We run liquid-cooled server racks, and hoses must come off and go back on by hand while the rack is running and live electronics sit below.
We need the hose half of that connection: a self-closing quick disconnect socket, size UQD06 to the OCP standard.

1. **Volume and cost:** 50,000 a year, at no more than 15 euros each to make.
2. **Plug on the rack manifold (given):** the nose is 14.3 mm in diameter and needs a 14.37 mm seal bore. Locked, it stands 30.7 mm inside the mouth, with 13.2 mm of valve stroke. A ramp at 36 degrees to the axis rises to an 18.6 mm collar, 21 to 23 mm behind the tip. A groove follows, 16 mm in diameter and 5 mm long. Ramp, collar and groove are carried over from UQD04 and still need confirming. The plug's own flat-faced valve pushes back with up to 25 N.
3. **Hose (given):** 1/2 inch push-on hose, 12.7 mm bore, 19 mm outside, fitted without a clamp. Cover its cut end, and mark the line red as a warm return.
4. **Coupling:** one hand, no tools, a single push of at most 70 N with no pressure in the loop. The user must see that it has locked.
5. **Uncoupling:** at most 40 N of hand force with the loop at 4 bar.
6. **Poor aim:** accept a plug that arrives 4 degrees askew.
7. **Spill:** both halves shut before they part, and the pair loses at most 0.05 ml each time.
8. **Pressure:** 10 bar working, and 30 bar without bursting, coupled or not.
9. **Coolant:** water or 25% propylene glycol, 5 to 65 °C, with no corrosion that fouls the loop.
10. **Flow:** 11.4 l/min, with a Cv of at least 1.55 for the coupled pair, as the standard asks.
11. **Space:** ports sit close together, so at most 32 mm in diameter and 95 mm long, in any state.

## Design

## What the hand and the latch must carry

Pressure pushes the plug out over the 14.37 mm seal bore, which is 162 mm². That gives 65 N at 4 bar, 162 N at 10 bar and 487 N at 30 bar. The socket's springs add 49 N when coupled (38 N from the valve, 11 N from the keeper) and the plug's valve 25 N. The latch therefore holds about 560 N at worst.

Uncoupled, 30 bar acts on the closed valve instead. The hand has a different problem: every newton that shuts the valve has to be pushed in first.

## Choices that set the layout

| Question | Chosen | Alternative | Why it loses |
|---|---|---|---|
| Valve | sleeve sliding round a fixed stem, faces flush | one poppet, set 1 mm back in the bore | the pocket holds 162 mm² x 1 mm = 0.16 ml, against 0.05 allowed |
| Latch | balls, held out by a sliding keeper | balls under a plain sleeve | the hand must hold the sleeve back while pushing the other way |
| Housing | ball cage screwed to valve body | one piece | the keeper's 20.1 mm skirt sits between an 18.7 mm mouth and a 14.37 mm bore, so it enters from neither end |
| Stem support | moulded windows | milled windows | 0.5 mm corners need a 1 mm cutter, for 150,000 windows a year |

The housing divides on the dry side of the seal, so the cage thread needs no O-ring.

## Sealing the plug before anything opens

The bore O-ring sits in the body, centred 2.65 mm behind the closed face. The plug's nose pushes the valve sleeve back and takes its place under this ring after about 3 mm. The stem O-ring is centred 5.3 mm behind the face, and the sleeve's full bore starts 1.24 mm in. The sleeve therefore leaves that ring after 4.1 mm, about 1 mm later. Parting reverses the order.

Both sliding rings are squeezed about 13%. I estimate their drag at 10 to 19 N, so the valve spring must give more than that when shut. It has a rate of 1.01 N/mm and is pressed 24.7 mm, which gives 25 N. At 13.2 mm of stroke it gives 38 N.

## One push to lock

Eight 4 mm balls sit in the cage. Uncoupled, the keeper lies under them and they hold the release sleeve back on its 45 degree cam. The plug's ramp pushes the keeper away, and the plug's groove arrives under the balls. The sleeve spring (7.5 to 10 N) cams them at least 0.9 mm inward, and the sleeve runs 3.4 mm forward. The balls then reach 0.9 to 1.0 mm behind the plug's collar.

The sleeve's 24.8 mm land stands over balls that measure 24.55 mm across, so it blocks them without pressing them into their holes. Locked, it hides the nose and stands 1 mm past the mouth. The user can see that.

The plug can go 0.4 mm deeper than it locks, which gives the balls room to drop. On release, the keeper must slip back under them. Its spring gives 8.6 N there, against an estimated need of 4 to 7 N.

The keeper's 14.5 mm bore and the body's 15.9 mm guide mouth, 6.8 mm apart, straighten a crooked plug. The clearances allow (0.1 + 0.8) / 6.8, or 7.5 degrees, at best. If the nose lies on the wrong side of the keeper's bore, they allow (0.8 - 0.1) / 6.8, or 5.9 degrees, and (0.8 - 0.2) / 6.8, or 5.0, if the keeper in the cage and the cage on the body each sit 0.05 mm off centre as well. Those are nominal sizes. With the fits and the mouth's general ±0.1 mm at their limits, (0.75 - 0.12 - 0.17) / 6.8 leaves 3.9 degrees, so the mouth needs a closer tolerance before release. A 15.4 mm mouth would allow only (0.55 - 0.2) / 6.8, or 2.9 degrees, which is short of 4. The wider mouth takes its room from the keeper's skirt, which is 0.55 mm thick.

## Getting 11.4 l/min past the stem

The 4 mm shank in a 9.5 mm bore leaves 58 mm². The support's three windows total 63 mm², of which the spring's end leaves 53. That is the narrowest place, with 3.6 m/s at 11.4 l/min.

## Hose end

Two 15.2 mm barbs stretch the 12.7 mm hose by 20%. A red cup snaps on at their foot and hides the cut end. The adapter also clamps the stem support against the body, and stays 0.2 mm off the body's neck so that the clamp closes first.

## Pieces, materials and processes

| Piece | Material | Process and what it asks |
|---|---|---|
| Valve body | stainless 304 | turned, flats milled, bore honed; seal bore and groove in one chucking |
| Ball cage | stainless 304 | turned from tube, cross-drilled in a jig; bores open to the rear |
| Hose adapter | stainless 304 | turned, hexagon milled; thread relief |
| Release sleeve | stainless 304 | turned from tube; soft jaws for its 0.8 mm wall |
| Ball keeper | stainless 304 | turned from tube, in two chuckings; soft jaws for its 0.55 mm skirt |
| Valve sleeve | stainless 316 | turned, both sealing lands ground |
| Valve stem | stainless 316 | turned in short lengths; hollow end for rolling |
| Stem support | stainless 316 | metal injection moulded, hub reamed; draft and a flat back |
| Three springs | stainless spring steel 301 | coiled; the valve spring is preset |
| Collar | PP, red | injection moulded; even wall, no undercut |
| Balls (8) | stainless 420, hardened | bought |
| O-rings (3) | EPDM | bought; suits water and glycol |

The steel pieces made here are passivated. Tube stock, standard balls and rings, the moulded support and 304 for the larger pieces are there to hold the cost.

## Order of assembly

1. Fit the bore and joint O-rings to the body.
2. From the rear, add the valve sleeve, its spring and the support. Screw the adapter on with thread lock, to 15 Nm.
3. Push the stem, with its ring, in from the body's front. Roll its end over through the hose tail.
4. Load the cage with keeper, greased balls, release sleeve and the two latch springs.
5. Screw the cage to the body with thread lock, to 5 Nm.
6. Snap the collar on and leak test.

## Check against the brief

| Target | Verdict |
|---|---|
| 50,000 a year, 15 euros | processes suit the volume; not costed, so pieces and assembly need quotes before release |
| Plug fit | bore 14.37 mm, entry 30.7 mm, stroke 13.2 mm: met. Latch zone to be confirmed before tools are ordered |
| Hose without clamp | to be tested |
| Cut end covered, red mark | met: the red cup reaches 2.2 mm over the hose's end |
| Coupling, 70 N | **missed**: 49 + 25 = 74 N before friction, about 85 N with it |
| Lock visible | met: the sleeve runs 3.4 mm forward and covers the 2.4 mm of nose that shows when open |
| Uncoupling, 40 N at 4 bar | to be tested; about 24 N expected |
| 4 degrees askew | open: with nose, keeper and cage all off centre the wrong way, 5.0 allowed at nominal sizes but 3.9 at the tolerance limits; to be tested once the guide mouth's tolerance is closer |
| Spill, 0.05 ml | to be tested; the socket's lead-ins and gaps hold about 0.02 ml |
| 10 bar working, 30 bar burst | to be tested; see below |
| Coolant, 5 to 65 °C | materials suit it; soak to be tested |
| Cv 1.55 | to be tested; about 1.9 expected |
| 32 x 95 mm | met: 29 x 84.1 mm with the sleeve forward |

The uncoupling figure assumes that the balls bear on the collar's edge. The latch then carries 139 N at 4 bar, of which 0.66 presses outward. With a friction of 0.15 that is 14 N, plus 10 N of spring.

**Coupling force is the main trade-off.** With 25 N from the plug and about 11 N of friction, 70 N leaves 34 N for the socket's springs. Scaled down alike, the valve spring would shut with 17 N, less than the worst drag. I prefer a stiff push to a valve that may stay open. Pushing by the sleeve makes it rub on the balls, for an estimated 87 to 98 N, and up to 120 N at high friction. A loop at 4 bar adds 65 N. The instructions packed with the sockets must tell users to push on the hexagon, not the sleeve. Before release, both sliding rings must drag less, by a slippery coating, so that a softer valve spring still shuts and a push on the hexagon comes down to 70 N. Tests must show how far the coating lowers the drag, and that the rings stay tight. The model doesn't have these changes yet: it still has uncoated rings and the stiffer valve spring.

**Other weak spots:**
- At 30 bar, uncoupled, the stem pulls on the support with 213 N. Its three spokes see about 170 MPa (71 N x 3.1 mm / 2, over 0.65 mm³), close to yield for moulded 316 and above the 140 MPa minimum of its 316L grade. The spokes are 1.8 mm thick and must be made thicker before release.
- The guide's lip is only 0.2 mm thick at its tip. Whether a crooked plug can bend it has yet to be worked out.
- The valve spring is highly stressed, so its free length and forces are checked after presetting.

design.py (build123d, millimetres) builds the pieces and their assembly, and ends with product, the parts list, where each made piece names the folder of its shop programs. Its other words: bodies: what moves as one, the first standing still; joins: how the copies of a body hold; joints: a tree, each at 0 in the pose drawn; after: joints that move first; lifted: off the floor for this move; stops: copies that meet at the end of a range; springs: their two ends; order: each copy with the way it comes from, and how far; show: about six seconds of the product at work; set: formed after fitting; yearly: how many are made in a year; spec: the ratings, loads, sizes and flows of such a product; tools: tool points with their payload; tolerances: datums, sizes and fits that matter, by piece.

FILE: design.py
"""Liquid cooling quick disconnect socket, UQD06, for 1/2 inch push-on hose."""
from math import copysign, cos, radians, sin, sqrt, tan

from build123d import *


# A made piece has its origin on the axis, at the front of its rim (toward the mouth); a name in _Z is a height above the mouth.
EDGE, CHAMFER, LEAD, ROUND = 0.2, 0.3, 0.5, 0.4  # broken edges, lead-ins and corner radii
PLAY = 0.1  # on the diameter of what slides
PITCH, RELIEF, THREAD_LEAD = 1, 2, 0.7  # of the adapter's thread
FINE_PITCH, FINE_RELIEF = 0.75, 1.5  # of the cage's thread; both are stronger than the walls behind them

# Plug face
PLUG_D, BORE_D, STROKE = 14.3, 14.37, 13.2  # OCP UQD06 socket
ENTRY, FLOW_D = 30.7, 9.5
MOUTH_D, MOUTH_LEAD, RAMP = 18.7, 1, 36  # for a plug's collar of 18.6, 21 to 23 behind its tip, carried over from UQD04
OVERTRAVEL = 0.4  # the plug can go so much deeper than it locks, which lets the balls drop
FACE_Z = ENTRY - STROKE

# O-rings (bore, cord), and their grooves with broken edges
BORE_RING, BORE_GROOVE_D, BORE_GROOVE_W = (14, 1.78), 17.4, 2.1  # squeezed 13%
STEM_RING, STEM_GROOVE_D, STEM_GROOVE_W = (6.5, 1.5), 6.95, 1.8  # stretched 7% so that it stays down in the flow, then squeezed 13%
JOINT_RING, JOINT_GROOVE_W, BREAK = (19, 1.5), 2, 0.1  # squeezed 17%

# Ball cage
NOSE_D = 27
NOSE_L, RING_D, RING_END, TAIL_D, CAGE_L = 3.6, 24.6, 9, 22.8, 26.7
KEEPER_STOP, CAGE_BORE_D, CAGE_THREAD, CAGE_THREAD_L = 6.95, 20.2, 21, 6.2
PIN_D, PIN_DEPTH, PIN_CIRCLE = 2, 2, 23  # two holes in the nose's face take a pin spanner
BALLS, BALL_D, BALL_Z, BALL_DROP = 8, 4, 6, 1.05
BALL_HOLE_D, LIP_D, DRILL_POINT = BALL_D + PLAY, 3.8, 118  # a reamed lip, 0.3 to 0.5 thick, keeps a ball from falling in

# Ball keeper: holds the balls out until the plug's ramp pushes it back. Its funnel reaches the rim, so that it centres a stray plug
# and the balls pass level from its track to the plug's collar; its skirt guides it
KEEPER_D, KEEPER_L, KEEPER_Z, KEEPER_STROKE = MOUTH_D - PLAY / 2, 8.1, 4.5, 5.8
SKIRT_D, KEEPER_BORE_D, FUNNEL_D, KEEPER_WEB, RECESS_D = CAGE_BORE_D - PLAY, 14.5, 18.35, 3.3, 19
BALL_R = (KEEPER_D + BALL_D) / 2
LIP_R = BALL_R - BALL_DROP - sqrt(BALL_D**2 - LIP_D**2) / 2

# Release sleeve: its cam rests on the balls; locked, it hides the nose and its land reaches 1.6 past their centres
SLEEVE_D, SLEEVE_L, SLEEVE_Z, SLEEVE_NOSE, SLEEVE_NOSE_R = 29, 28.7, 2.4, 1.2, 1
WAIST_D, WAIST_FROM, WAIST_TO, WAIST_SLOPE = 28, 12.5, 23.7, 0.5
LOCK, PULL = 3.4, 0.5  # its travel forward and back
SLEEVE_BORE_D, CAM_D, LAND_D = NOSE_D + PLAY, 26, 24.8  # the land clears the seated balls, so it never presses them on the lips
RIB, RIB_D, RIB_L, SPRING_BORE_D = RING_END - SLEEVE_Z + LOCK, 23.3, 1.2, 26.4
LAND = BALL_Z - SLEEVE_Z + BALL_D / sqrt(2) + BALL_R - LAND_D / 2  # where the 45 degree cam ends
SLEEVE_STOP = CAGE_L - SLEEVE_Z - PULL

# Valve body
GUIDE_D, GUIDE_L, GUIDE_MOUTH_D, GUIDE_LEAD = 16.3, 4.1, 15.9, 1.8  # straightens the plug before it meets the stem; pilots the keeper spring
BODY_Z = KEEPER_Z + KEEPER_L + KEEPER_STROKE - GUIDE_L
SHOULDER_D, SHOULDER_END, NECK_D, NECK_FROM, NECK_END, SPANNER, FLATS_TURN = 26.3, 19.7, 23.8, 21.7, 23.8, 24, -18
CAGE_SEAT, FLANGE_L, PILOT_D, PILOT_END = CAGE_L - BODY_Z, 2, CAGE_BORE_D - PLAY, 6.6
BODY_L, BODY_THREAD, GLAND_D, GLAND_LAND = 36.7, 20, 21.5, 0.9
BORE_GROOVE, VALVE_STOP, CHAMBER_D = 4.8, 21, 16.2
NECK_GAP = 0.2  # the adapter stays clear of the neck, and clamps the stem support on the body's end
FLANGE_END, JOINT_GROOVE = CAGE_SEAT + FLANGE_L, NECK_END + NECK_GAP + GLAND_LAND
GLAND_END = JOINT_GROOVE + JOINT_GROOVE_W + GLAND_LAND

# Stem support: its spigot centres it in the body
SUPPORT_SEAT_D = BODY_THREAD - 1.1 * PITCH
SUPPORT_D, SUPPORT_T, SPIGOT_D, SPIGOT_L, SPRING_SEAT = SUPPORT_SEAT_D - 3 * PLAY, 3.8, CHAMBER_D - PLAY, 0.8, 2
HUB_D, HUB_TIP_D, HUB_CORE_D, HUB_BORE_D, HUB_MOUTH_D = 4.6, 4.4, 2.6, 3, 3.4
SPOKES, SPOKE_W, WINDOW_D, WINDOW_R = 3, 1.2, 10.8, 0.5
SUPPORT_Z = BODY_Z + BODY_L - SPIGOT_L

# Valve sleeve and stem: the bore ring takes the plug 1 mm before the sleeve leaves the stem ring
VALVE_STROKE = STROKE + OVERTRAVEL
VALVE_L, VALVE_FLANGE = SUPPORT_Z - FACE_Z - VALVE_STROKE, BODY_Z + VALVE_STOP - FACE_Z
VALVE_FLANGE_D, POCKET_D, VALVE_SEAT = CHAMBER_D - 2 * PLAY, 12.7, 6.4  # the flange guides its tail and lets coolant by
VALVE_TIP_D, VALVE_MOUTH_D, LEAD_ANGLE = 13.9, 10.4, 20  # lead-ins for the bore ring and the stem ring
HEAD_D, HEAD_L, HEAD_CONE, STEM_GROOVE, SHANK_D, NECK_R = FLOW_D - PLAY / 2, 7, 1.6, 4.4, 4, 3
RIVET_D, RIVET_BORE_D, RIVET_DEPTH, RIVET_OUT = HUB_BORE_D - PLAY / 2, 2, 1, 1.4  # the stem's hollow end
CLINCH_D, CLINCH_L = 4.2, 0.5  # that end as rolled over behind the support
SHANK_END = SUPPORT_Z - FACE_Z
STEM_L = SHANK_END + SUPPORT_T

# Hose adapter: push-on tail for hose of 1/2 inch (12.7) bore
ADAPTER_Z, ADAPTER_L = BODY_Z + NECK_END + NECK_GAP, 44.8
HEX_AF, HEX_D, HEX_L, HEX_CHAMFER, HEX_TURN = 25, 26.5, 17.2, 1.4, 32
ROOT_D, CREST_D, CREST_L, BARB_L, BARBS = 13, 15.2, 0.6, 3.6, (27.9, 37.3)
SEAT_D, SEAT_L, BEAD_D, BEAD_L = 15.6, 1.4, 16.3, 1.4  # the collar snaps over the bead
GLAND_L, SEAL_LEAD, ADAPTER_THREAD_END, CONE_D, CONE_L = 4.1, 0.8, 11.7, 12.5, 4
SUPPORT_FLOOR, BEAD = SUPPORT_Z + SUPPORT_T - ADAPTER_Z, HEX_L + SEAT_L

# Collar
COLLAR_D, COLLAR_L = 24, 5
COLLAR_WALL = 1.2
COLLAR_DRAFT = 2 * COLLAR_L * tan(radians(1))  # on the diameter

# Springs of hard-drawn wire, G = 70 GPa: wire, outside diameter, active coils, free length, heights of the front and rear seats
SLEEVE_SPRING = 1.4, 25.9, 3.5, 28, SLEEVE_Z + RIB + RIB_L, CAGE_L  # 7.5 to 10 N
KEEPER_SPRING = 0.9, 18.3, 2, 24.8, KEEPER_Z + KEEPER_WEB, BODY_Z + GUIDE_L  # ground ends; 8 to 11 N; gauged to work over the guide and in the keeper's skirt
VALVE_SPRING = 1.1, 12.3, 9, 53, FACE_Z + VALVE_SEAT, SUPPORT_Z + SPRING_SEAT  # ground ends; preset solid; 25 to 39 N, against 10 to 19 of drag from the two rings


def revolved(profile, mode=Mode.ADD):
    """Revolves (diameter, z) corners, listed from front to rear, about the axis; a third number rounds its corner."""
    with BuildSketch(Plane.XZ) as half:
        Polygon((0, profile[0][1]), *[(d / 2, z) for d, z, *_ in profile], (0, profile[-1][1]), align=None)
        for d, z, *radius in profile:
            if radius:
                fillet(half.vertices().sort_by_distance((d / 2, z, 0))[0], radius[0])
    revolve(half.sketch.faces(), Axis.Z, mode=mode)


def groove(floor_d, mouth_d, start, width, edge=0):
    floor, mouth, end = floor_d / 2, mouth_d / 2, start + width
    below = mouth + copysign(edge, floor - mouth)
    with BuildSketch(Plane.XZ) as section:
        with Locations(((floor + mouth) / 2, start + width / 2)):
            Rectangle(abs(mouth - floor), width)
        if edge:
            Polygon((below, start), (mouth, start - edge), (mouth, end + edge), (below, end), align=None)
    revolve(section.sketch.faces(), Axis.Z, mode=Mode.SUBTRACT)


def cone_l(d1, d2, angle=45):
    """Length of a cone between two diameters, at an angle to the axis."""
    return abs(d1 - d2) / 2 / tan(radians(angle))


CAGE_OUTSIDE = [(NOSE_D - 2 * CHAMFER, 0), (NOSE_D, CHAMFER), (NOSE_D, NOSE_L, EDGE), (RING_D, NOSE_L),
                (RING_D, RING_END, EDGE), (TAIL_D, RING_END), (TAIL_D, CAGE_L - EDGE), (TAIL_D - 2 * EDGE, CAGE_L)]
CAGE_BORE = [(MOUTH_D + MOUTH_LEAD, 0), (MOUTH_D, MOUTH_LEAD), (MOUTH_D, KEEPER_STOP),
             (CAGE_BORE_D, KEEPER_STOP + cone_l(CAGE_BORE_D, MOUTH_D)), (CAGE_BORE_D, CAGE_L - CAGE_THREAD_L),
             (CAGE_THREAD, CAGE_L - CAGE_THREAD_L), (CAGE_THREAD, CAGE_L - BREAK), (CAGE_THREAD + 2 * BREAK, CAGE_L)]
BALL_HOLE_DEPTH = RING_D / 2 - LIP_R - cone_l(BALL_HOLE_D, LIP_D, DRILL_POINT / 2)
BALL_WAYS = [(cos(radians(360 / BALLS * i)), sin(radians(360 / BALLS * i)), 0) for i in range(BALLS)]
PIN_HOLES = [(0, side * PIN_CIRCLE / 2, 0) for side in (1, -1)]


def make_ball_cage():
    with BuildPart() as cage:
        revolved(CAGE_OUTSIDE)
        revolved(CAGE_BORE, Mode.SUBTRACT)
        with Locations(*[Plane((RING_D / 2 * x, RING_D / 2 * y, BALL_Z), z_dir=(x, y, 0)) for x, y, _ in BALL_WAYS]):
            Hole(BALL_HOLE_D / 2, BALL_HOLE_DEPTH)
            with Locations((0, 0, -BALL_HOLE_DEPTH)):
                CounterSinkHole(LIP_D / 2, BALL_HOLE_D / 2, BALL_D / 2, DRILL_POINT)
        with Locations(*PIN_HOLES):
            Hole(PIN_D / 2, PIN_DEPTH)
            with Locations((0, 0, PIN_DEPTH)):
                Cone(PIN_D / 2, 0, cone_l(PIN_D, 0, DRILL_POINT / 2), align=(Align.CENTER, Align.CENTER, Align.MIN), mode=Mode.SUBTRACT)
    return cage.part


TRACK_L = KEEPER_STOP - KEEPER_Z - cone_l(MOUTH_D, KEEPER_D)
KEEPER_OUTSIDE = [(KEEPER_D, 0, BREAK), (KEEPER_D, TRACK_L), (SKIRT_D, TRACK_L + cone_l(SKIRT_D, KEEPER_D)),
                  (SKIRT_D, KEEPER_L - EDGE), (SKIRT_D - 2 * EDGE, KEEPER_L)]
KEEPER_BORE = [(FUNNEL_D, 0), (KEEPER_BORE_D, cone_l(FUNNEL_D, KEEPER_BORE_D, RAMP)),
               (KEEPER_BORE_D, KEEPER_WEB), (RECESS_D, KEEPER_WEB), (RECESS_D, KEEPER_L)]


def make_ball_keeper():
    with BuildPart() as keeper:
        revolved(KEEPER_OUTSIDE)
        revolved(KEEPER_BORE, Mode.SUBTRACT)
    return keeper.part


SLEEVE_OUTSIDE = [(SLEEVE_BORE_D + 2 * EDGE, 0), (SLEEVE_D, SLEEVE_NOSE, SLEEVE_NOSE_R),
                  (SLEEVE_D, WAIST_FROM), (WAIST_D, WAIST_FROM + WAIST_SLOPE), (WAIST_D, WAIST_TO - WAIST_SLOPE), (SLEEVE_D, WAIST_TO),
                  (SLEEVE_D, SLEEVE_L - LEAD), (SLEEVE_D - 2 * LEAD, SLEEVE_L)]
CAM = LAND - cone_l(CAM_D, LAND_D)
SLEEVE_BORE = [(SLEEVE_BORE_D, 0), (SLEEVE_BORE_D, CAM), (CAM_D, CAM), (LAND_D, LAND), (LAND_D, RIB),
               (RIB_D, RIB), (RIB_D, RIB + RIB_L), (SPRING_BORE_D, RIB + RIB_L), (SPRING_BORE_D, SLEEVE_STOP),
               (SLEEVE_BORE_D, SLEEVE_STOP), (SLEEVE_BORE_D, SLEEVE_L - EDGE), (SLEEVE_BORE_D + 2 * EDGE, SLEEVE_L)]


def make_release_sleeve():
    with BuildPart() as sleeve:
        revolved(SLEEVE_OUTSIDE)
        revolved(SLEEVE_BORE, Mode.SUBTRACT)
    return sleeve.part


BODY_FRONT = [(GUIDE_D, 0), (GUIDE_D, GUIDE_L), (PILOT_D - 2 * CHAMFER, GUIDE_L), (PILOT_D, GUIDE_L + CHAMFER), (PILOT_D, PILOT_END),
              (CAGE_THREAD, PILOT_END + LEAD), (CAGE_THREAD, CAGE_SEAT), (NOSE_D, CAGE_SEAT), (NOSE_D, FLANGE_END)]
BODY_REAR = [(SHOULDER_D, FLANGE_END), (SHOULDER_D, SHOULDER_END), (NECK_D, NECK_FROM), (NECK_D, NECK_END, EDGE),
             (GLAND_D - PLAY, NECK_END), (GLAND_D - PLAY, GLAND_END, EDGE),
             (BODY_THREAD, GLAND_END), (BODY_THREAD, BODY_L - THREAD_LEAD), (BODY_THREAD - 2 * THREAD_LEAD, BODY_L)]
BODY_BORE = [(GUIDE_MOUTH_D, 0), (BORE_D, GUIDE_LEAD), (BORE_D, VALVE_STOP - EDGE), (BORE_D + 2 * EDGE, VALVE_STOP),
             (CHAMBER_D, VALVE_STOP), (CHAMBER_D, BODY_L - EDGE), (CHAMBER_D + 2 * EDGE, BODY_L)]
FRONT_RELIEF = CAGE_THREAD - 1.5 * FINE_PITCH, CAGE_THREAD, CAGE_SEAT - FINE_RELIEF, FINE_RELIEF
REAR_RELIEF = BODY_THREAD - 1.5 * PITCH, BODY_THREAD, GLAND_END, RELIEF
JOINT_GLAND = JOINT_RING[0], GLAND_D - PLAY, JOINT_GROOVE, JOINT_GROOVE_W, BREAK
BORE_GLAND = BORE_GROOVE_D, BORE_D, BORE_GROOVE, BORE_GROOVE_W, BREAK


def make_valve_body():
    with BuildPart() as body:
        revolved(BODY_FRONT + BODY_REAR)
        revolved(BODY_BORE, Mode.SUBTRACT)
        for sizes in (FRONT_RELIEF, REAR_RELIEF, JOINT_GLAND, BORE_GLAND):
            groove(*sizes)
        with BuildSketch(Plane.XY.offset(FLANGE_END)):
            Circle(NOSE_D / 2)
            Rectangle(NOSE_D, SPANNER, mode=Mode.SUBTRACT)
        extrude(amount=NECK_FROM - FLANGE_END, mode=Mode.SUBTRACT)
    return body.part


VALVE_OUTSIDE = [(VALVE_TIP_D, 0, EDGE), (PLUG_D, cone_l(PLUG_D, VALVE_TIP_D, LEAD_ANGLE)), (PLUG_D, VALVE_FLANGE),
                 (VALVE_FLANGE_D, VALVE_FLANGE, EDGE), (VALVE_FLANGE_D, VALVE_L - EDGE), (VALVE_FLANGE_D - 2 * EDGE, VALVE_L)]
VALVE_BORE = [(VALVE_MOUTH_D, 0), (FLOW_D, cone_l(VALVE_MOUTH_D, FLOW_D, LEAD_ANGLE)), (FLOW_D, VALVE_SEAT - EDGE), (FLOW_D + 2 * EDGE, VALVE_SEAT),
              (POCKET_D, VALVE_SEAT), (POCKET_D, VALVE_L - LEAD), (POCKET_D + 2 * CHAMFER, VALVE_L)]


def make_valve_sleeve():
    with BuildPart() as valve:
        revolved(VALVE_OUTSIDE)
        revolved(VALVE_BORE, Mode.SUBTRACT)
    return valve.part


STEM_OUTSIDE = [(HEAD_D - 2 * CHAMFER, 0), (HEAD_D, CHAMFER), (HEAD_D, HEAD_L, ROUND), (SHANK_D, HEAD_L + HEAD_CONE, NECK_R),
                (SHANK_D, SHANK_END), (RIVET_D, SHANK_END)]
STEM_GLAND = STEM_GROOVE_D, HEAD_D, STEM_GROOVE, STEM_GROOVE_W, BREAK
RIVET_FLOOR = STEM_L - RIVET_DEPTH


def make_valve_stem(rolled=True):
    if rolled:
        end = [(RIVET_D, STEM_L), (CLINCH_D, STEM_L), (CLINCH_D, STEM_L + CLINCH_L)]
        hollow = [(RIVET_BORE_D, STEM_L + CLINCH_L - CHAMFER), (RIVET_BORE_D + 2 * CHAMFER, STEM_L + CLINCH_L)]
    else:
        end = [(RIVET_D, STEM_L + RIVET_OUT - EDGE), (RIVET_D - 2 * EDGE, STEM_L + RIVET_OUT)]
        hollow = [(RIVET_BORE_D, STEM_L + RIVET_OUT)]
    with BuildPart() as stem:
        revolved(STEM_OUTSIDE + end)
        revolved([(RIVET_BORE_D, RIVET_FLOOR), *hollow], Mode.SUBTRACT)
        groove(*STEM_GLAND)
    return stem.part


def make_stem_support(reamed=True):
    with BuildPart() as support:
        revolved([(SPIGOT_D - 2 * CHAMFER, 0), (SPIGOT_D, CHAMFER), (SPIGOT_D, SPIGOT_L), (SUPPORT_D, SPIGOT_L),
                  (SUPPORT_D, SUPPORT_T - CHAMFER), (SUPPORT_D - 2 * CHAMFER, SUPPORT_T)])
        revolved([(POCKET_D + EDGE, 0), (POCKET_D, SPRING_SEAT)], Mode.SUBTRACT)
        revolved([(HUB_TIP_D, 0), (HUB_D, SPRING_SEAT)])
        with BuildSketch() as openings:  # 63 mm2 of windows, of which the spring's end leaves 53
            Circle(WINDOW_D / 2)
            Circle(HUB_D / 2, mode=Mode.SUBTRACT)
            with PolarLocations(WINDOW_D / 2, SPOKES):
                Rectangle(WINDOW_D, SPOKE_W, mode=Mode.SUBTRACT)
            fillet(openings.vertices(), WINDOW_R)
            Circle(HUB_CORE_D / 2)
        extrude(amount=SUPPORT_T, mode=Mode.SUBTRACT)
        if reamed:
            revolved([(HUB_MOUTH_D, 0), (HUB_BORE_D, EDGE), (HUB_BORE_D, SUPPORT_T)], Mode.SUBTRACT)
    return support.part


ADAPTER_HEX = [(HEX_D - 2 * HEX_CHAMFER, 0), (HEX_D, HEX_CHAMFER), (HEX_D, HEX_L - HEX_CHAMFER), (HEX_D - 2 * HEX_CHAMFER, HEX_L)]
ADAPTER_FOOT = [(BEAD_D, HEX_L), (BEAD_D, BEAD + 2 * EDGE), (CREST_D, BEAD + BEAD_L), (ROOT_D, BEAD + BEAD_L, ROUND)]
ADAPTER_BARBS = [[(ROOT_D, z), (CREST_D, z), (CREST_D, z + CREST_L), (ROOT_D, z + BARB_L)] for z in BARBS]
ADAPTER_TIP = [(ROOT_D, ADAPTER_L, ROUND)]
ADAPTER_BORE = [(GLAND_D + SEAL_LEAD, 0), (GLAND_D, SEAL_LEAD), (GLAND_D, GLAND_L),
                (BODY_THREAD, GLAND_L + (GLAND_D - BODY_THREAD) / 2), (BODY_THREAD, ADAPTER_THREAD_END),
                (SUPPORT_SEAT_D, ADAPTER_THREAD_END), (SUPPORT_SEAT_D, SUPPORT_FLOOR), (CONE_D, SUPPORT_FLOOR),
                (FLOW_D, SUPPORT_FLOOR + CONE_L), (FLOW_D, ADAPTER_L - LEAD), (FLOW_D + 2 * LEAD, ADAPTER_L)]
ADAPTER_RELIEF = BODY_THREAD + EDGE, SUPPORT_SEAT_D, ADAPTER_THREAD_END, RELIEF
COLLAR_GROOVE = SEAT_D, BEAD_D, HEX_L, SEAT_L


def make_hose_adapter():
    with BuildPart() as adapter:
        revolved(ADAPTER_HEX + ADAPTER_FOOT + ADAPTER_BARBS[0] + ADAPTER_BARBS[1] + ADAPTER_TIP)
        with BuildSketch():
            RegularPolygon(HEX_AF / 2, 6, major_radius=False)
        extrude(amount=ADAPTER_L, mode=Mode.INTERSECT)
        revolved(ADAPTER_BORE, Mode.SUBTRACT)
        groove(*ADAPTER_RELIEF)
        groove(*COLLAR_GROOVE)
    return adapter.part


def make_collar():
    cup_d, hole_d = COLLAR_D - 2 * COLLAR_WALL, SEAT_D + PLAY
    with BuildPart() as collar:
        revolved([(COLLAR_D - COLLAR_DRAFT, 0, ROUND), (COLLAR_D, COLLAR_L)])
        revolved([(cup_d - COLLAR_DRAFT, COLLAR_WALL, ROUND), (cup_d, COLLAR_L)], Mode.SUBTRACT)
        revolved([(hole_d + 2 * CHAMFER, 0), (hole_d, LEAD), (hole_d, COLLAR_WALL)], Mode.SUBTRACT)
    return collar.part

def make_spring(wire, outer, coils, free, front, rear):
    with BuildPart() as spring:
        with BuildSketch():
            Circle(outer / 2)
            Circle(outer / 2 - wire, mode=Mode.SUBTRACT)
        extrude(amount=rear - front)
    return spring.part


def make_sleeve_spring():
    return make_spring(*SLEEVE_SPRING)


def make_keeper_spring():
    return make_spring(*KEEPER_SPRING)


def make_valve_spring():
    return make_spring(*VALVE_SPRING)


def make_o_ring(bore, cord):
    with BuildPart() as ring:
        Torus((bore + cord) / 2, cord / 2)
    return ring.part

def make_ball():
    with BuildPart() as ball:
        Sphere(BALL_D / 2)
    return ball.part


if __name__ == "__main__":
    ball = make_ball()
    assembly = Compound(children=[
        Location((0, 0, BODY_Z), (0, 0, FLATS_TURN)) * make_valve_body(),  # Valve body-1
        Location((0, 0, 0)) * make_ball_cage(),  # Ball cage-1
        Location((0, 0, ADAPTER_Z), (0, 0, HEX_TURN)) * make_hose_adapter(),  # Hose adapter-1
        Location((0, 0, ADAPTER_Z + HEX_L), (0, 0, 90)) * make_collar(),  # Collar-1
        Location((0, 0, SLEEVE_Z)) * make_release_sleeve(),  # Release sleeve-1
        Location((0, 0, SLEEVE_SPRING[4])) * make_sleeve_spring(),  # Sleeve spring-1
        *[Location((BALL_R * x, BALL_R * y, BALL_Z)) * ball for x, y, _ in BALL_WAYS],  # Locking ball
        Location((0, 0, KEEPER_Z)) * make_ball_keeper(),  # Ball keeper-1
        Location((0, 0, KEEPER_SPRING[4])) * make_keeper_spring(),  # Keeper spring-1
        Location((0, 0, FACE_Z)) * make_valve_sleeve(),  # Valve sleeve-1
        Location((0, 0, VALVE_SPRING[4])) * make_valve_spring(),  # Valve spring-1
        Location((0, 0, FACE_Z)) * make_valve_stem(),  # Valve stem-1
        Location((0, 0, SUPPORT_Z)) * make_stem_support(),  # Stem support-1
        Location((0, 0, BODY_Z + BORE_GROOVE + BORE_GROOVE_W / 2)) * make_o_ring(*BORE_RING),  # Bore O-ring-1
        Location((0, 0, FACE_Z + STEM_GROOVE + STEM_GROOVE_W / 2)) * make_o_ring(*STEM_RING),  # Stem O-ring-1
        Location((0, 0, BODY_Z + JOINT_GROOVE + JOINT_GROOVE_W / 2)) * make_o_ring(*JOINT_RING),  # Joint O-ring-1
    ])


def steel(folder, grade, *threads):
    return {"folder": folder, "material": f"stainless steel {grade}", "finish": "stainless steel",
            "threads": [{"male": male, "d": d, "pitch": pitch, "from": [0, 0, a], "to": [0, 0, b]} for male, d, pitch, a, b in threads]}


def wire(folder):
    return {"folder": folder, "material": "stainless spring steel 301", "finish": "stainless steel"}


def seal(sizes):
    return {"bought": "ORING {}x{}".format(*sizes), "material": "rubber EPDM", "finish": "black rubber"}


def seated(copy, body, sizes):
    return {"copy": copy, "from": [body, [0, 0, sizes[4]]], "to": ["housing", [0, 0, sizes[5]]]}


def fit(d, z, size, **more):
    return {"at": [d / 2, 0, z], "size": size, **more}


def face(d, z, place=0.05):
    return {"at": [d / 2, 0, z], "place": place}


UP, DOWN, FINE = [0, 0, 1], [0, 0, -1], "ISO 2768-fH"
NUMBERS = range(1, BALLS + 1)
BALLS_IN, BALLS_OUT = {f"ball {n}": BALL_DROP for n in NUMBERS}, {f"ball {n}": 0 for n in NUMBERS}
COUPLED = {"valve": STROKE, "keeper": KEEPER_STROKE - OVERTRAVEL}

product = {
    "name": "Liquid cooling quick disconnect socket UQD06",
    "yearly": 50000,
    "pieces": {
        "Valve body": steel("valve_body", 304, (True, CAGE_THREAD, FINE_PITCH, PILOT_END, CAGE_SEAT - FINE_RELIEF),
                            (True, BODY_THREAD, PITCH, BODY_L, GLAND_END + RELIEF)),
        "Ball cage": steel("ball_cage", 304, (False, CAGE_THREAD, FINE_PITCH, CAGE_L, CAGE_L - CAGE_THREAD_L)),
        "Hose adapter": steel("hose_adapter", 304, (False, BODY_THREAD, PITCH, GLAND_L, ADAPTER_THREAD_END)),
        "Release sleeve": steel("release_sleeve", 304),
        "Ball keeper": steel("ball_keeper", 304),
        "Valve sleeve": steel("valve_sleeve", 316),
        "Valve stem": {**steel("valve_stem", 316), "set": True},
        "Stem support": steel("stem_support", 316),
        "Sleeve spring": wire("sleeve_spring"),
        "Keeper spring": wire("keeper_spring"),
        "Valve spring": wire("valve_spring"),
        "Collar": {"folder": "collar", "material": "PP", "finish": "#9a3238 plastic"},
        "Locking ball": {"bought": f"BALL {BALL_D}", "material": "stainless steel 420", "finish": "stainless steel"},  # sold hardened
        "Bore O-ring": seal(BORE_RING),
        "Stem O-ring": seal(STEM_RING),
        "Joint O-ring": seal(JOINT_RING),
    },
    "bodies": {"housing": ["Valve body-1"], "sleeve": ["Release sleeve-1"], "keeper": ["Ball keeper-1"], "valve": ["Valve sleeve-1"],
               **{f"ball {n}": [f"Locking ball-{n}"] for n in NUMBERS}},
    "joins": [["Collar-1", "Hose adapter-1", "snap"], ["Valve stem-1", "Stem support-1", "stake"],
              ["Ball cage-1", "Valve body-1", "glue"], ["Hose adapter-1", "Valve body-1", "glue"]],  # thread lock in both threads
    # The plug, a separate product, drives valve and keeper, and the sleeve's cam drives the balls; each is a slide of its own
    "joints": [
        {"name": "valve", "type": "slide", "on": "housing", "moves": "valve", "at": [0, 0, FACE_Z], "axis": UP, "range": [0, VALVE_STROKE]},
        {"name": "keeper", "type": "slide", "on": "housing", "moves": "keeper", "at": [0, 0, KEEPER_Z], "axis": UP, "range": [0, KEEPER_STROKE]},
        *[{"name": f"ball {n}", "type": "slide", "on": "housing", "moves": f"ball {n}", "at": [BALL_R * x, BALL_R * y, BALL_Z], "axis": [-x, -y, 0],
           "range": [0, BALL_DROP], "after": {"keeper": KEEPER_STROKE}} for n, (x, y, _) in zip(NUMBERS, BALL_WAYS)],
        {"name": "release", "type": "slide", "on": "housing", "moves": "sleeve", "at": [0, 0, SLEEVE_Z], "axis": UP,
         "range": [-LOCK, PULL], "lifted": True, "after": {"keeper": KEEPER_STROKE, **BALLS_IN}},  # only forward does it wait for these
    ],
    "stops": [
        {"joint": "valve", "at": 0, "between": ["Valve sleeve-1", "Valve body-1"]},
        {"joint": "valve", "at": VALVE_STROKE, "between": ["Valve sleeve-1", "Stem support-1"]},
        {"joint": "keeper", "at": 0, "between": ["Ball keeper-1", "Ball cage-1"]},
        {"joint": "keeper", "at": KEEPER_STROKE, "between": ["Ball keeper-1", "Valve body-1"]},
        {"joint": "release", "at": -LOCK, "between": ["Release sleeve-1", "Ball cage-1"]},
        {"joint": "release", "at": PULL, "between": ["Release sleeve-1", "Valve body-1"]},
        *[{"joint": f"ball {n}", "at": at, "between": [f"Locking ball-{n}", copy]}
          for n in NUMBERS for at, copy in ((0, "Release sleeve-1"), (BALL_DROP, "Ball cage-1"))],  # 0.2 further out under a pulled sleeve
    ],
    "springs": [seated("Valve spring-1", "valve", VALVE_SPRING), seated("Keeper spring-1", "keeper", KEEPER_SPRING),
                seated("Sleeve spring-1", "sleeve", SLEEVE_SPRING)],
    "order": [
        {"put": ["Valve body-1"]},
        {"put": ["Bore O-ring-1"], "from": DOWN, "travel": 10},
        {"put": ["Joint O-ring-1"], "from": UP, "travel": 15},
        {"put": ["Valve sleeve-1"], "from": UP, "travel": 36},
        {"put": ["Valve spring-1"], "from": UP, "travel": 30},
        {"put": ["Stem support-1"], "from": UP, "travel": 30},  # on a mandrel that keeps the spring straight
        {"put": ["Hose adapter-1"], "from": UP, "travel": 22},  # thread lock, 15 Nm, onto the support
        {"group": "stem", "steps": [
            {"put": ["Valve stem-1"]},
            {"put": ["Stem O-ring-1"], "from": DOWN, "travel": 8}]},
        {"put": ["@stem"], "from": DOWN, "travel": 44},  # its face on an anvil, its end is rolled over through the hose tail
        {"group": "latch", "steps": [
            {"put": ["Ball cage-1"]},
            {"put": ["Ball keeper-1"], "from": UP, "travel": 25},
            *[{"put": [f"Locking ball-{n}"], "from": way, "travel": 8} for n, way in zip(NUMBERS, BALL_WAYS)],  # balls, cam and keeper in PFPE grease, for life
            {"put": ["Release sleeve-1"], "from": UP, "travel": 28},
            {"put": ["Keeper spring-1"], "from": UP, "travel": 26},
            {"put": ["Sleeve spring-1"], "from": UP, "travel": 20}]},
        {"put": ["@latch"], "from": DOWN, "travel": 20},  # thread lock, 5 Nm, by a pin spanner
        {"put": ["Collar-1"], "from": UP, "travel": 30},
    ],
    "show": [
        {"move": {"valve": VALVE_STROKE - KEEPER_STROKE}, "seconds": 0.7},  # the plug enters
        {"move": {"valve": VALVE_STROKE, "keeper": KEEPER_STROKE}, "seconds": 0.6},
        {"move": {**BALLS_IN, "release": -BALL_DROP}, "seconds": 0.4},  # it locks
        {"move": {"release": -LOCK, **COUPLED}, "seconds": 0.5},
        {"move": {"release": PULL}, "seconds": 1.6},  # the hand releases it
        {"move": BALLS_OUT, "seconds": 0.4},
        {"move": {"valve": VALVE_STROKE - KEEPER_STROKE, "keeper": 0}, "seconds": 0.6},
        {"move": {"valve": 0}, "seconds": 0.7},
        {"move": {"release": 0}, "seconds": 0.5},
    ],
    "tolerances": {  # every sliding fit and pilot, the seals' lands and grooves, and the lengths that set the latch and the flush face
        "Valve body": {"general": FINE, "datums": [[CHAMBER_D / 2 + LEAD, 0, BODY_L], [BORE_D / 2, 0, SHOULDER_END]], "features": [
            *[fit(BORE_D, z, "JS7", ra=0.4) for z in (GUIDE_L, SHOULDER_END)], fit(CHAMBER_D, GLAND_END, "H9"),
            fit(PILOT_D, GUIDE_L + 1, "h8"), fit(NOSE_D, FLANGE_END - 1, "h8"), fit(GLAND_D - PLAY, GLAND_END - LEAD, "h8"),
            fit(BORE_GROOVE_D, BORE_GROOVE + 1, "JS9", ra=0.8), fit(JOINT_RING[0], JOINT_GROOVE + 1, "js9", ra=0.8),
            face(RECESS_D, GUIDE_L), face(CHAMBER_D - 1, VALVE_STOP), face(NECK_D - 1, NECK_END), face(SPANNER, CAGE_SEAT)]},
        "Ball cage": {"general": FINE, "datums": [[TAIL_D / 2 - LEAD, 0, CAGE_L], [CAGE_BORE_D / 2, 0, CAGE_L / 2]], "features": [
            fit(MOUTH_D, NOSE_L / 2, "H8"), fit(CAGE_BORE_D, CAGE_L / 2, "H8"), fit(NOSE_D, NOSE_L / 2, "h8"), fit(RING_D, RING_END - LEAD, "h9"),
            face(RING_D - 1, RING_END),
            *[{"at": [(LIP_R - BREAK) * x, (LIP_R - BREAK) * y, BALL_Z], "d": LIP_D, "size": "H9", "position": 0.1} for x, y, _ in BALL_WAYS]]},
        "Ball keeper": {"general": FINE, "features": [fit(KEEPER_D, TRACK_L / 2, "h8"), fit(SKIRT_D, KEEPER_L - 1, "h8"), fit(KEEPER_BORE_D, KEEPER_WEB - EDGE, "H9")]},
        "Release sleeve": {"general": FINE, "features": [
            *[fit(SLEEVE_BORE_D, z, "H8") for z in (1, SLEEVE_L - 1)], fit(LAND_D, LAND + 1, "H9"), face(LAND_D - 1, RIB)]},
        "Valve sleeve": {"general": FINE, "datums": [[PLUG_D / 2 + ROUND, 0, VALVE_FLANGE], [PLUG_D / 2, 0, HEAD_L]], "features": [
            fit(PLUG_D, HEAD_L, "h7", ra=0.4), fit(FLOW_D, STEM_GROOVE, "H7", ra=0.4), fit(VALVE_FLANGE_D, VALVE_L - LEAD, "h9"),
            face(POCKET_D, 0)]},
        "Valve stem": {"general": FINE, "datums": [[SHANK_D / 2 - EDGE, 0, SHANK_END], [HEAD_D / 2, 0, STEM_GROOVE / 2]], "features": [
            *[fit(HEAD_D, z, "h8") for z in (STEM_GROOVE / 2, HEAD_L - LEAD)], fit(STEM_GROOVE_D, STEM_GROOVE + 1, "js9", ra=0.8),
            fit(RIVET_D, SHANK_END + 1, "h9"), face(SHANK_D, 0)]},
        "Stem support": {"general": FINE, "datums": [[SUPPORT_D / 2 - LEAD, 0, SPIGOT_L], [SPIGOT_D / 2, 0, SPIGOT_L - EDGE]], "features": [
            fit(SPIGOT_D, SPIGOT_L - EDGE, "js11"), fit(HUB_BORE_D, SPRING_SEAT, "H9"), face(SHANK_D, 0), face(CHAMBER_D, SUPPORT_T)]},
        "Hose adapter": {"general": FINE, "datums": [[CHAMBER_D / 2, 0, SUPPORT_FLOOR], [GLAND_D / 2, 0, GLAND_L / 2]], "features": [
            fit(GLAND_D, GLAND_L / 2, "H8", ra=0.8), face(GLAND_D + 1.5, 0)]},
    },
    "spec": {
        "size": [SLEEVE_D, SLEEVE_D, ADAPTER_Z + ADAPTER_L],
        "mates": [["Valve body-1", "UQD06 socket"]],
        "swap": {"pull": UP, "grip": "Release sleeve-1", "release": "release", "tools": False},
        "loop": {"of": "PG25", "lpm": 11.4, "bar": 10},
        "flows": [{"of": "water", "bar": 10, "in": [0, 0, ADAPTER_Z + ADAPTER_L - 1], "out": [0, 0, MOUTH_LEAD],
                   "open": COUPLED, "shut": {"valve": 0}, "bore": 7}],
        "loads": [{"in": "Valve body-1", "bar": 10}, {"in": "Hose adapter-1", "bar": 10}, {"joint": "release", "newtons": 40}],
        "celsius": [5, 65],
    },
}
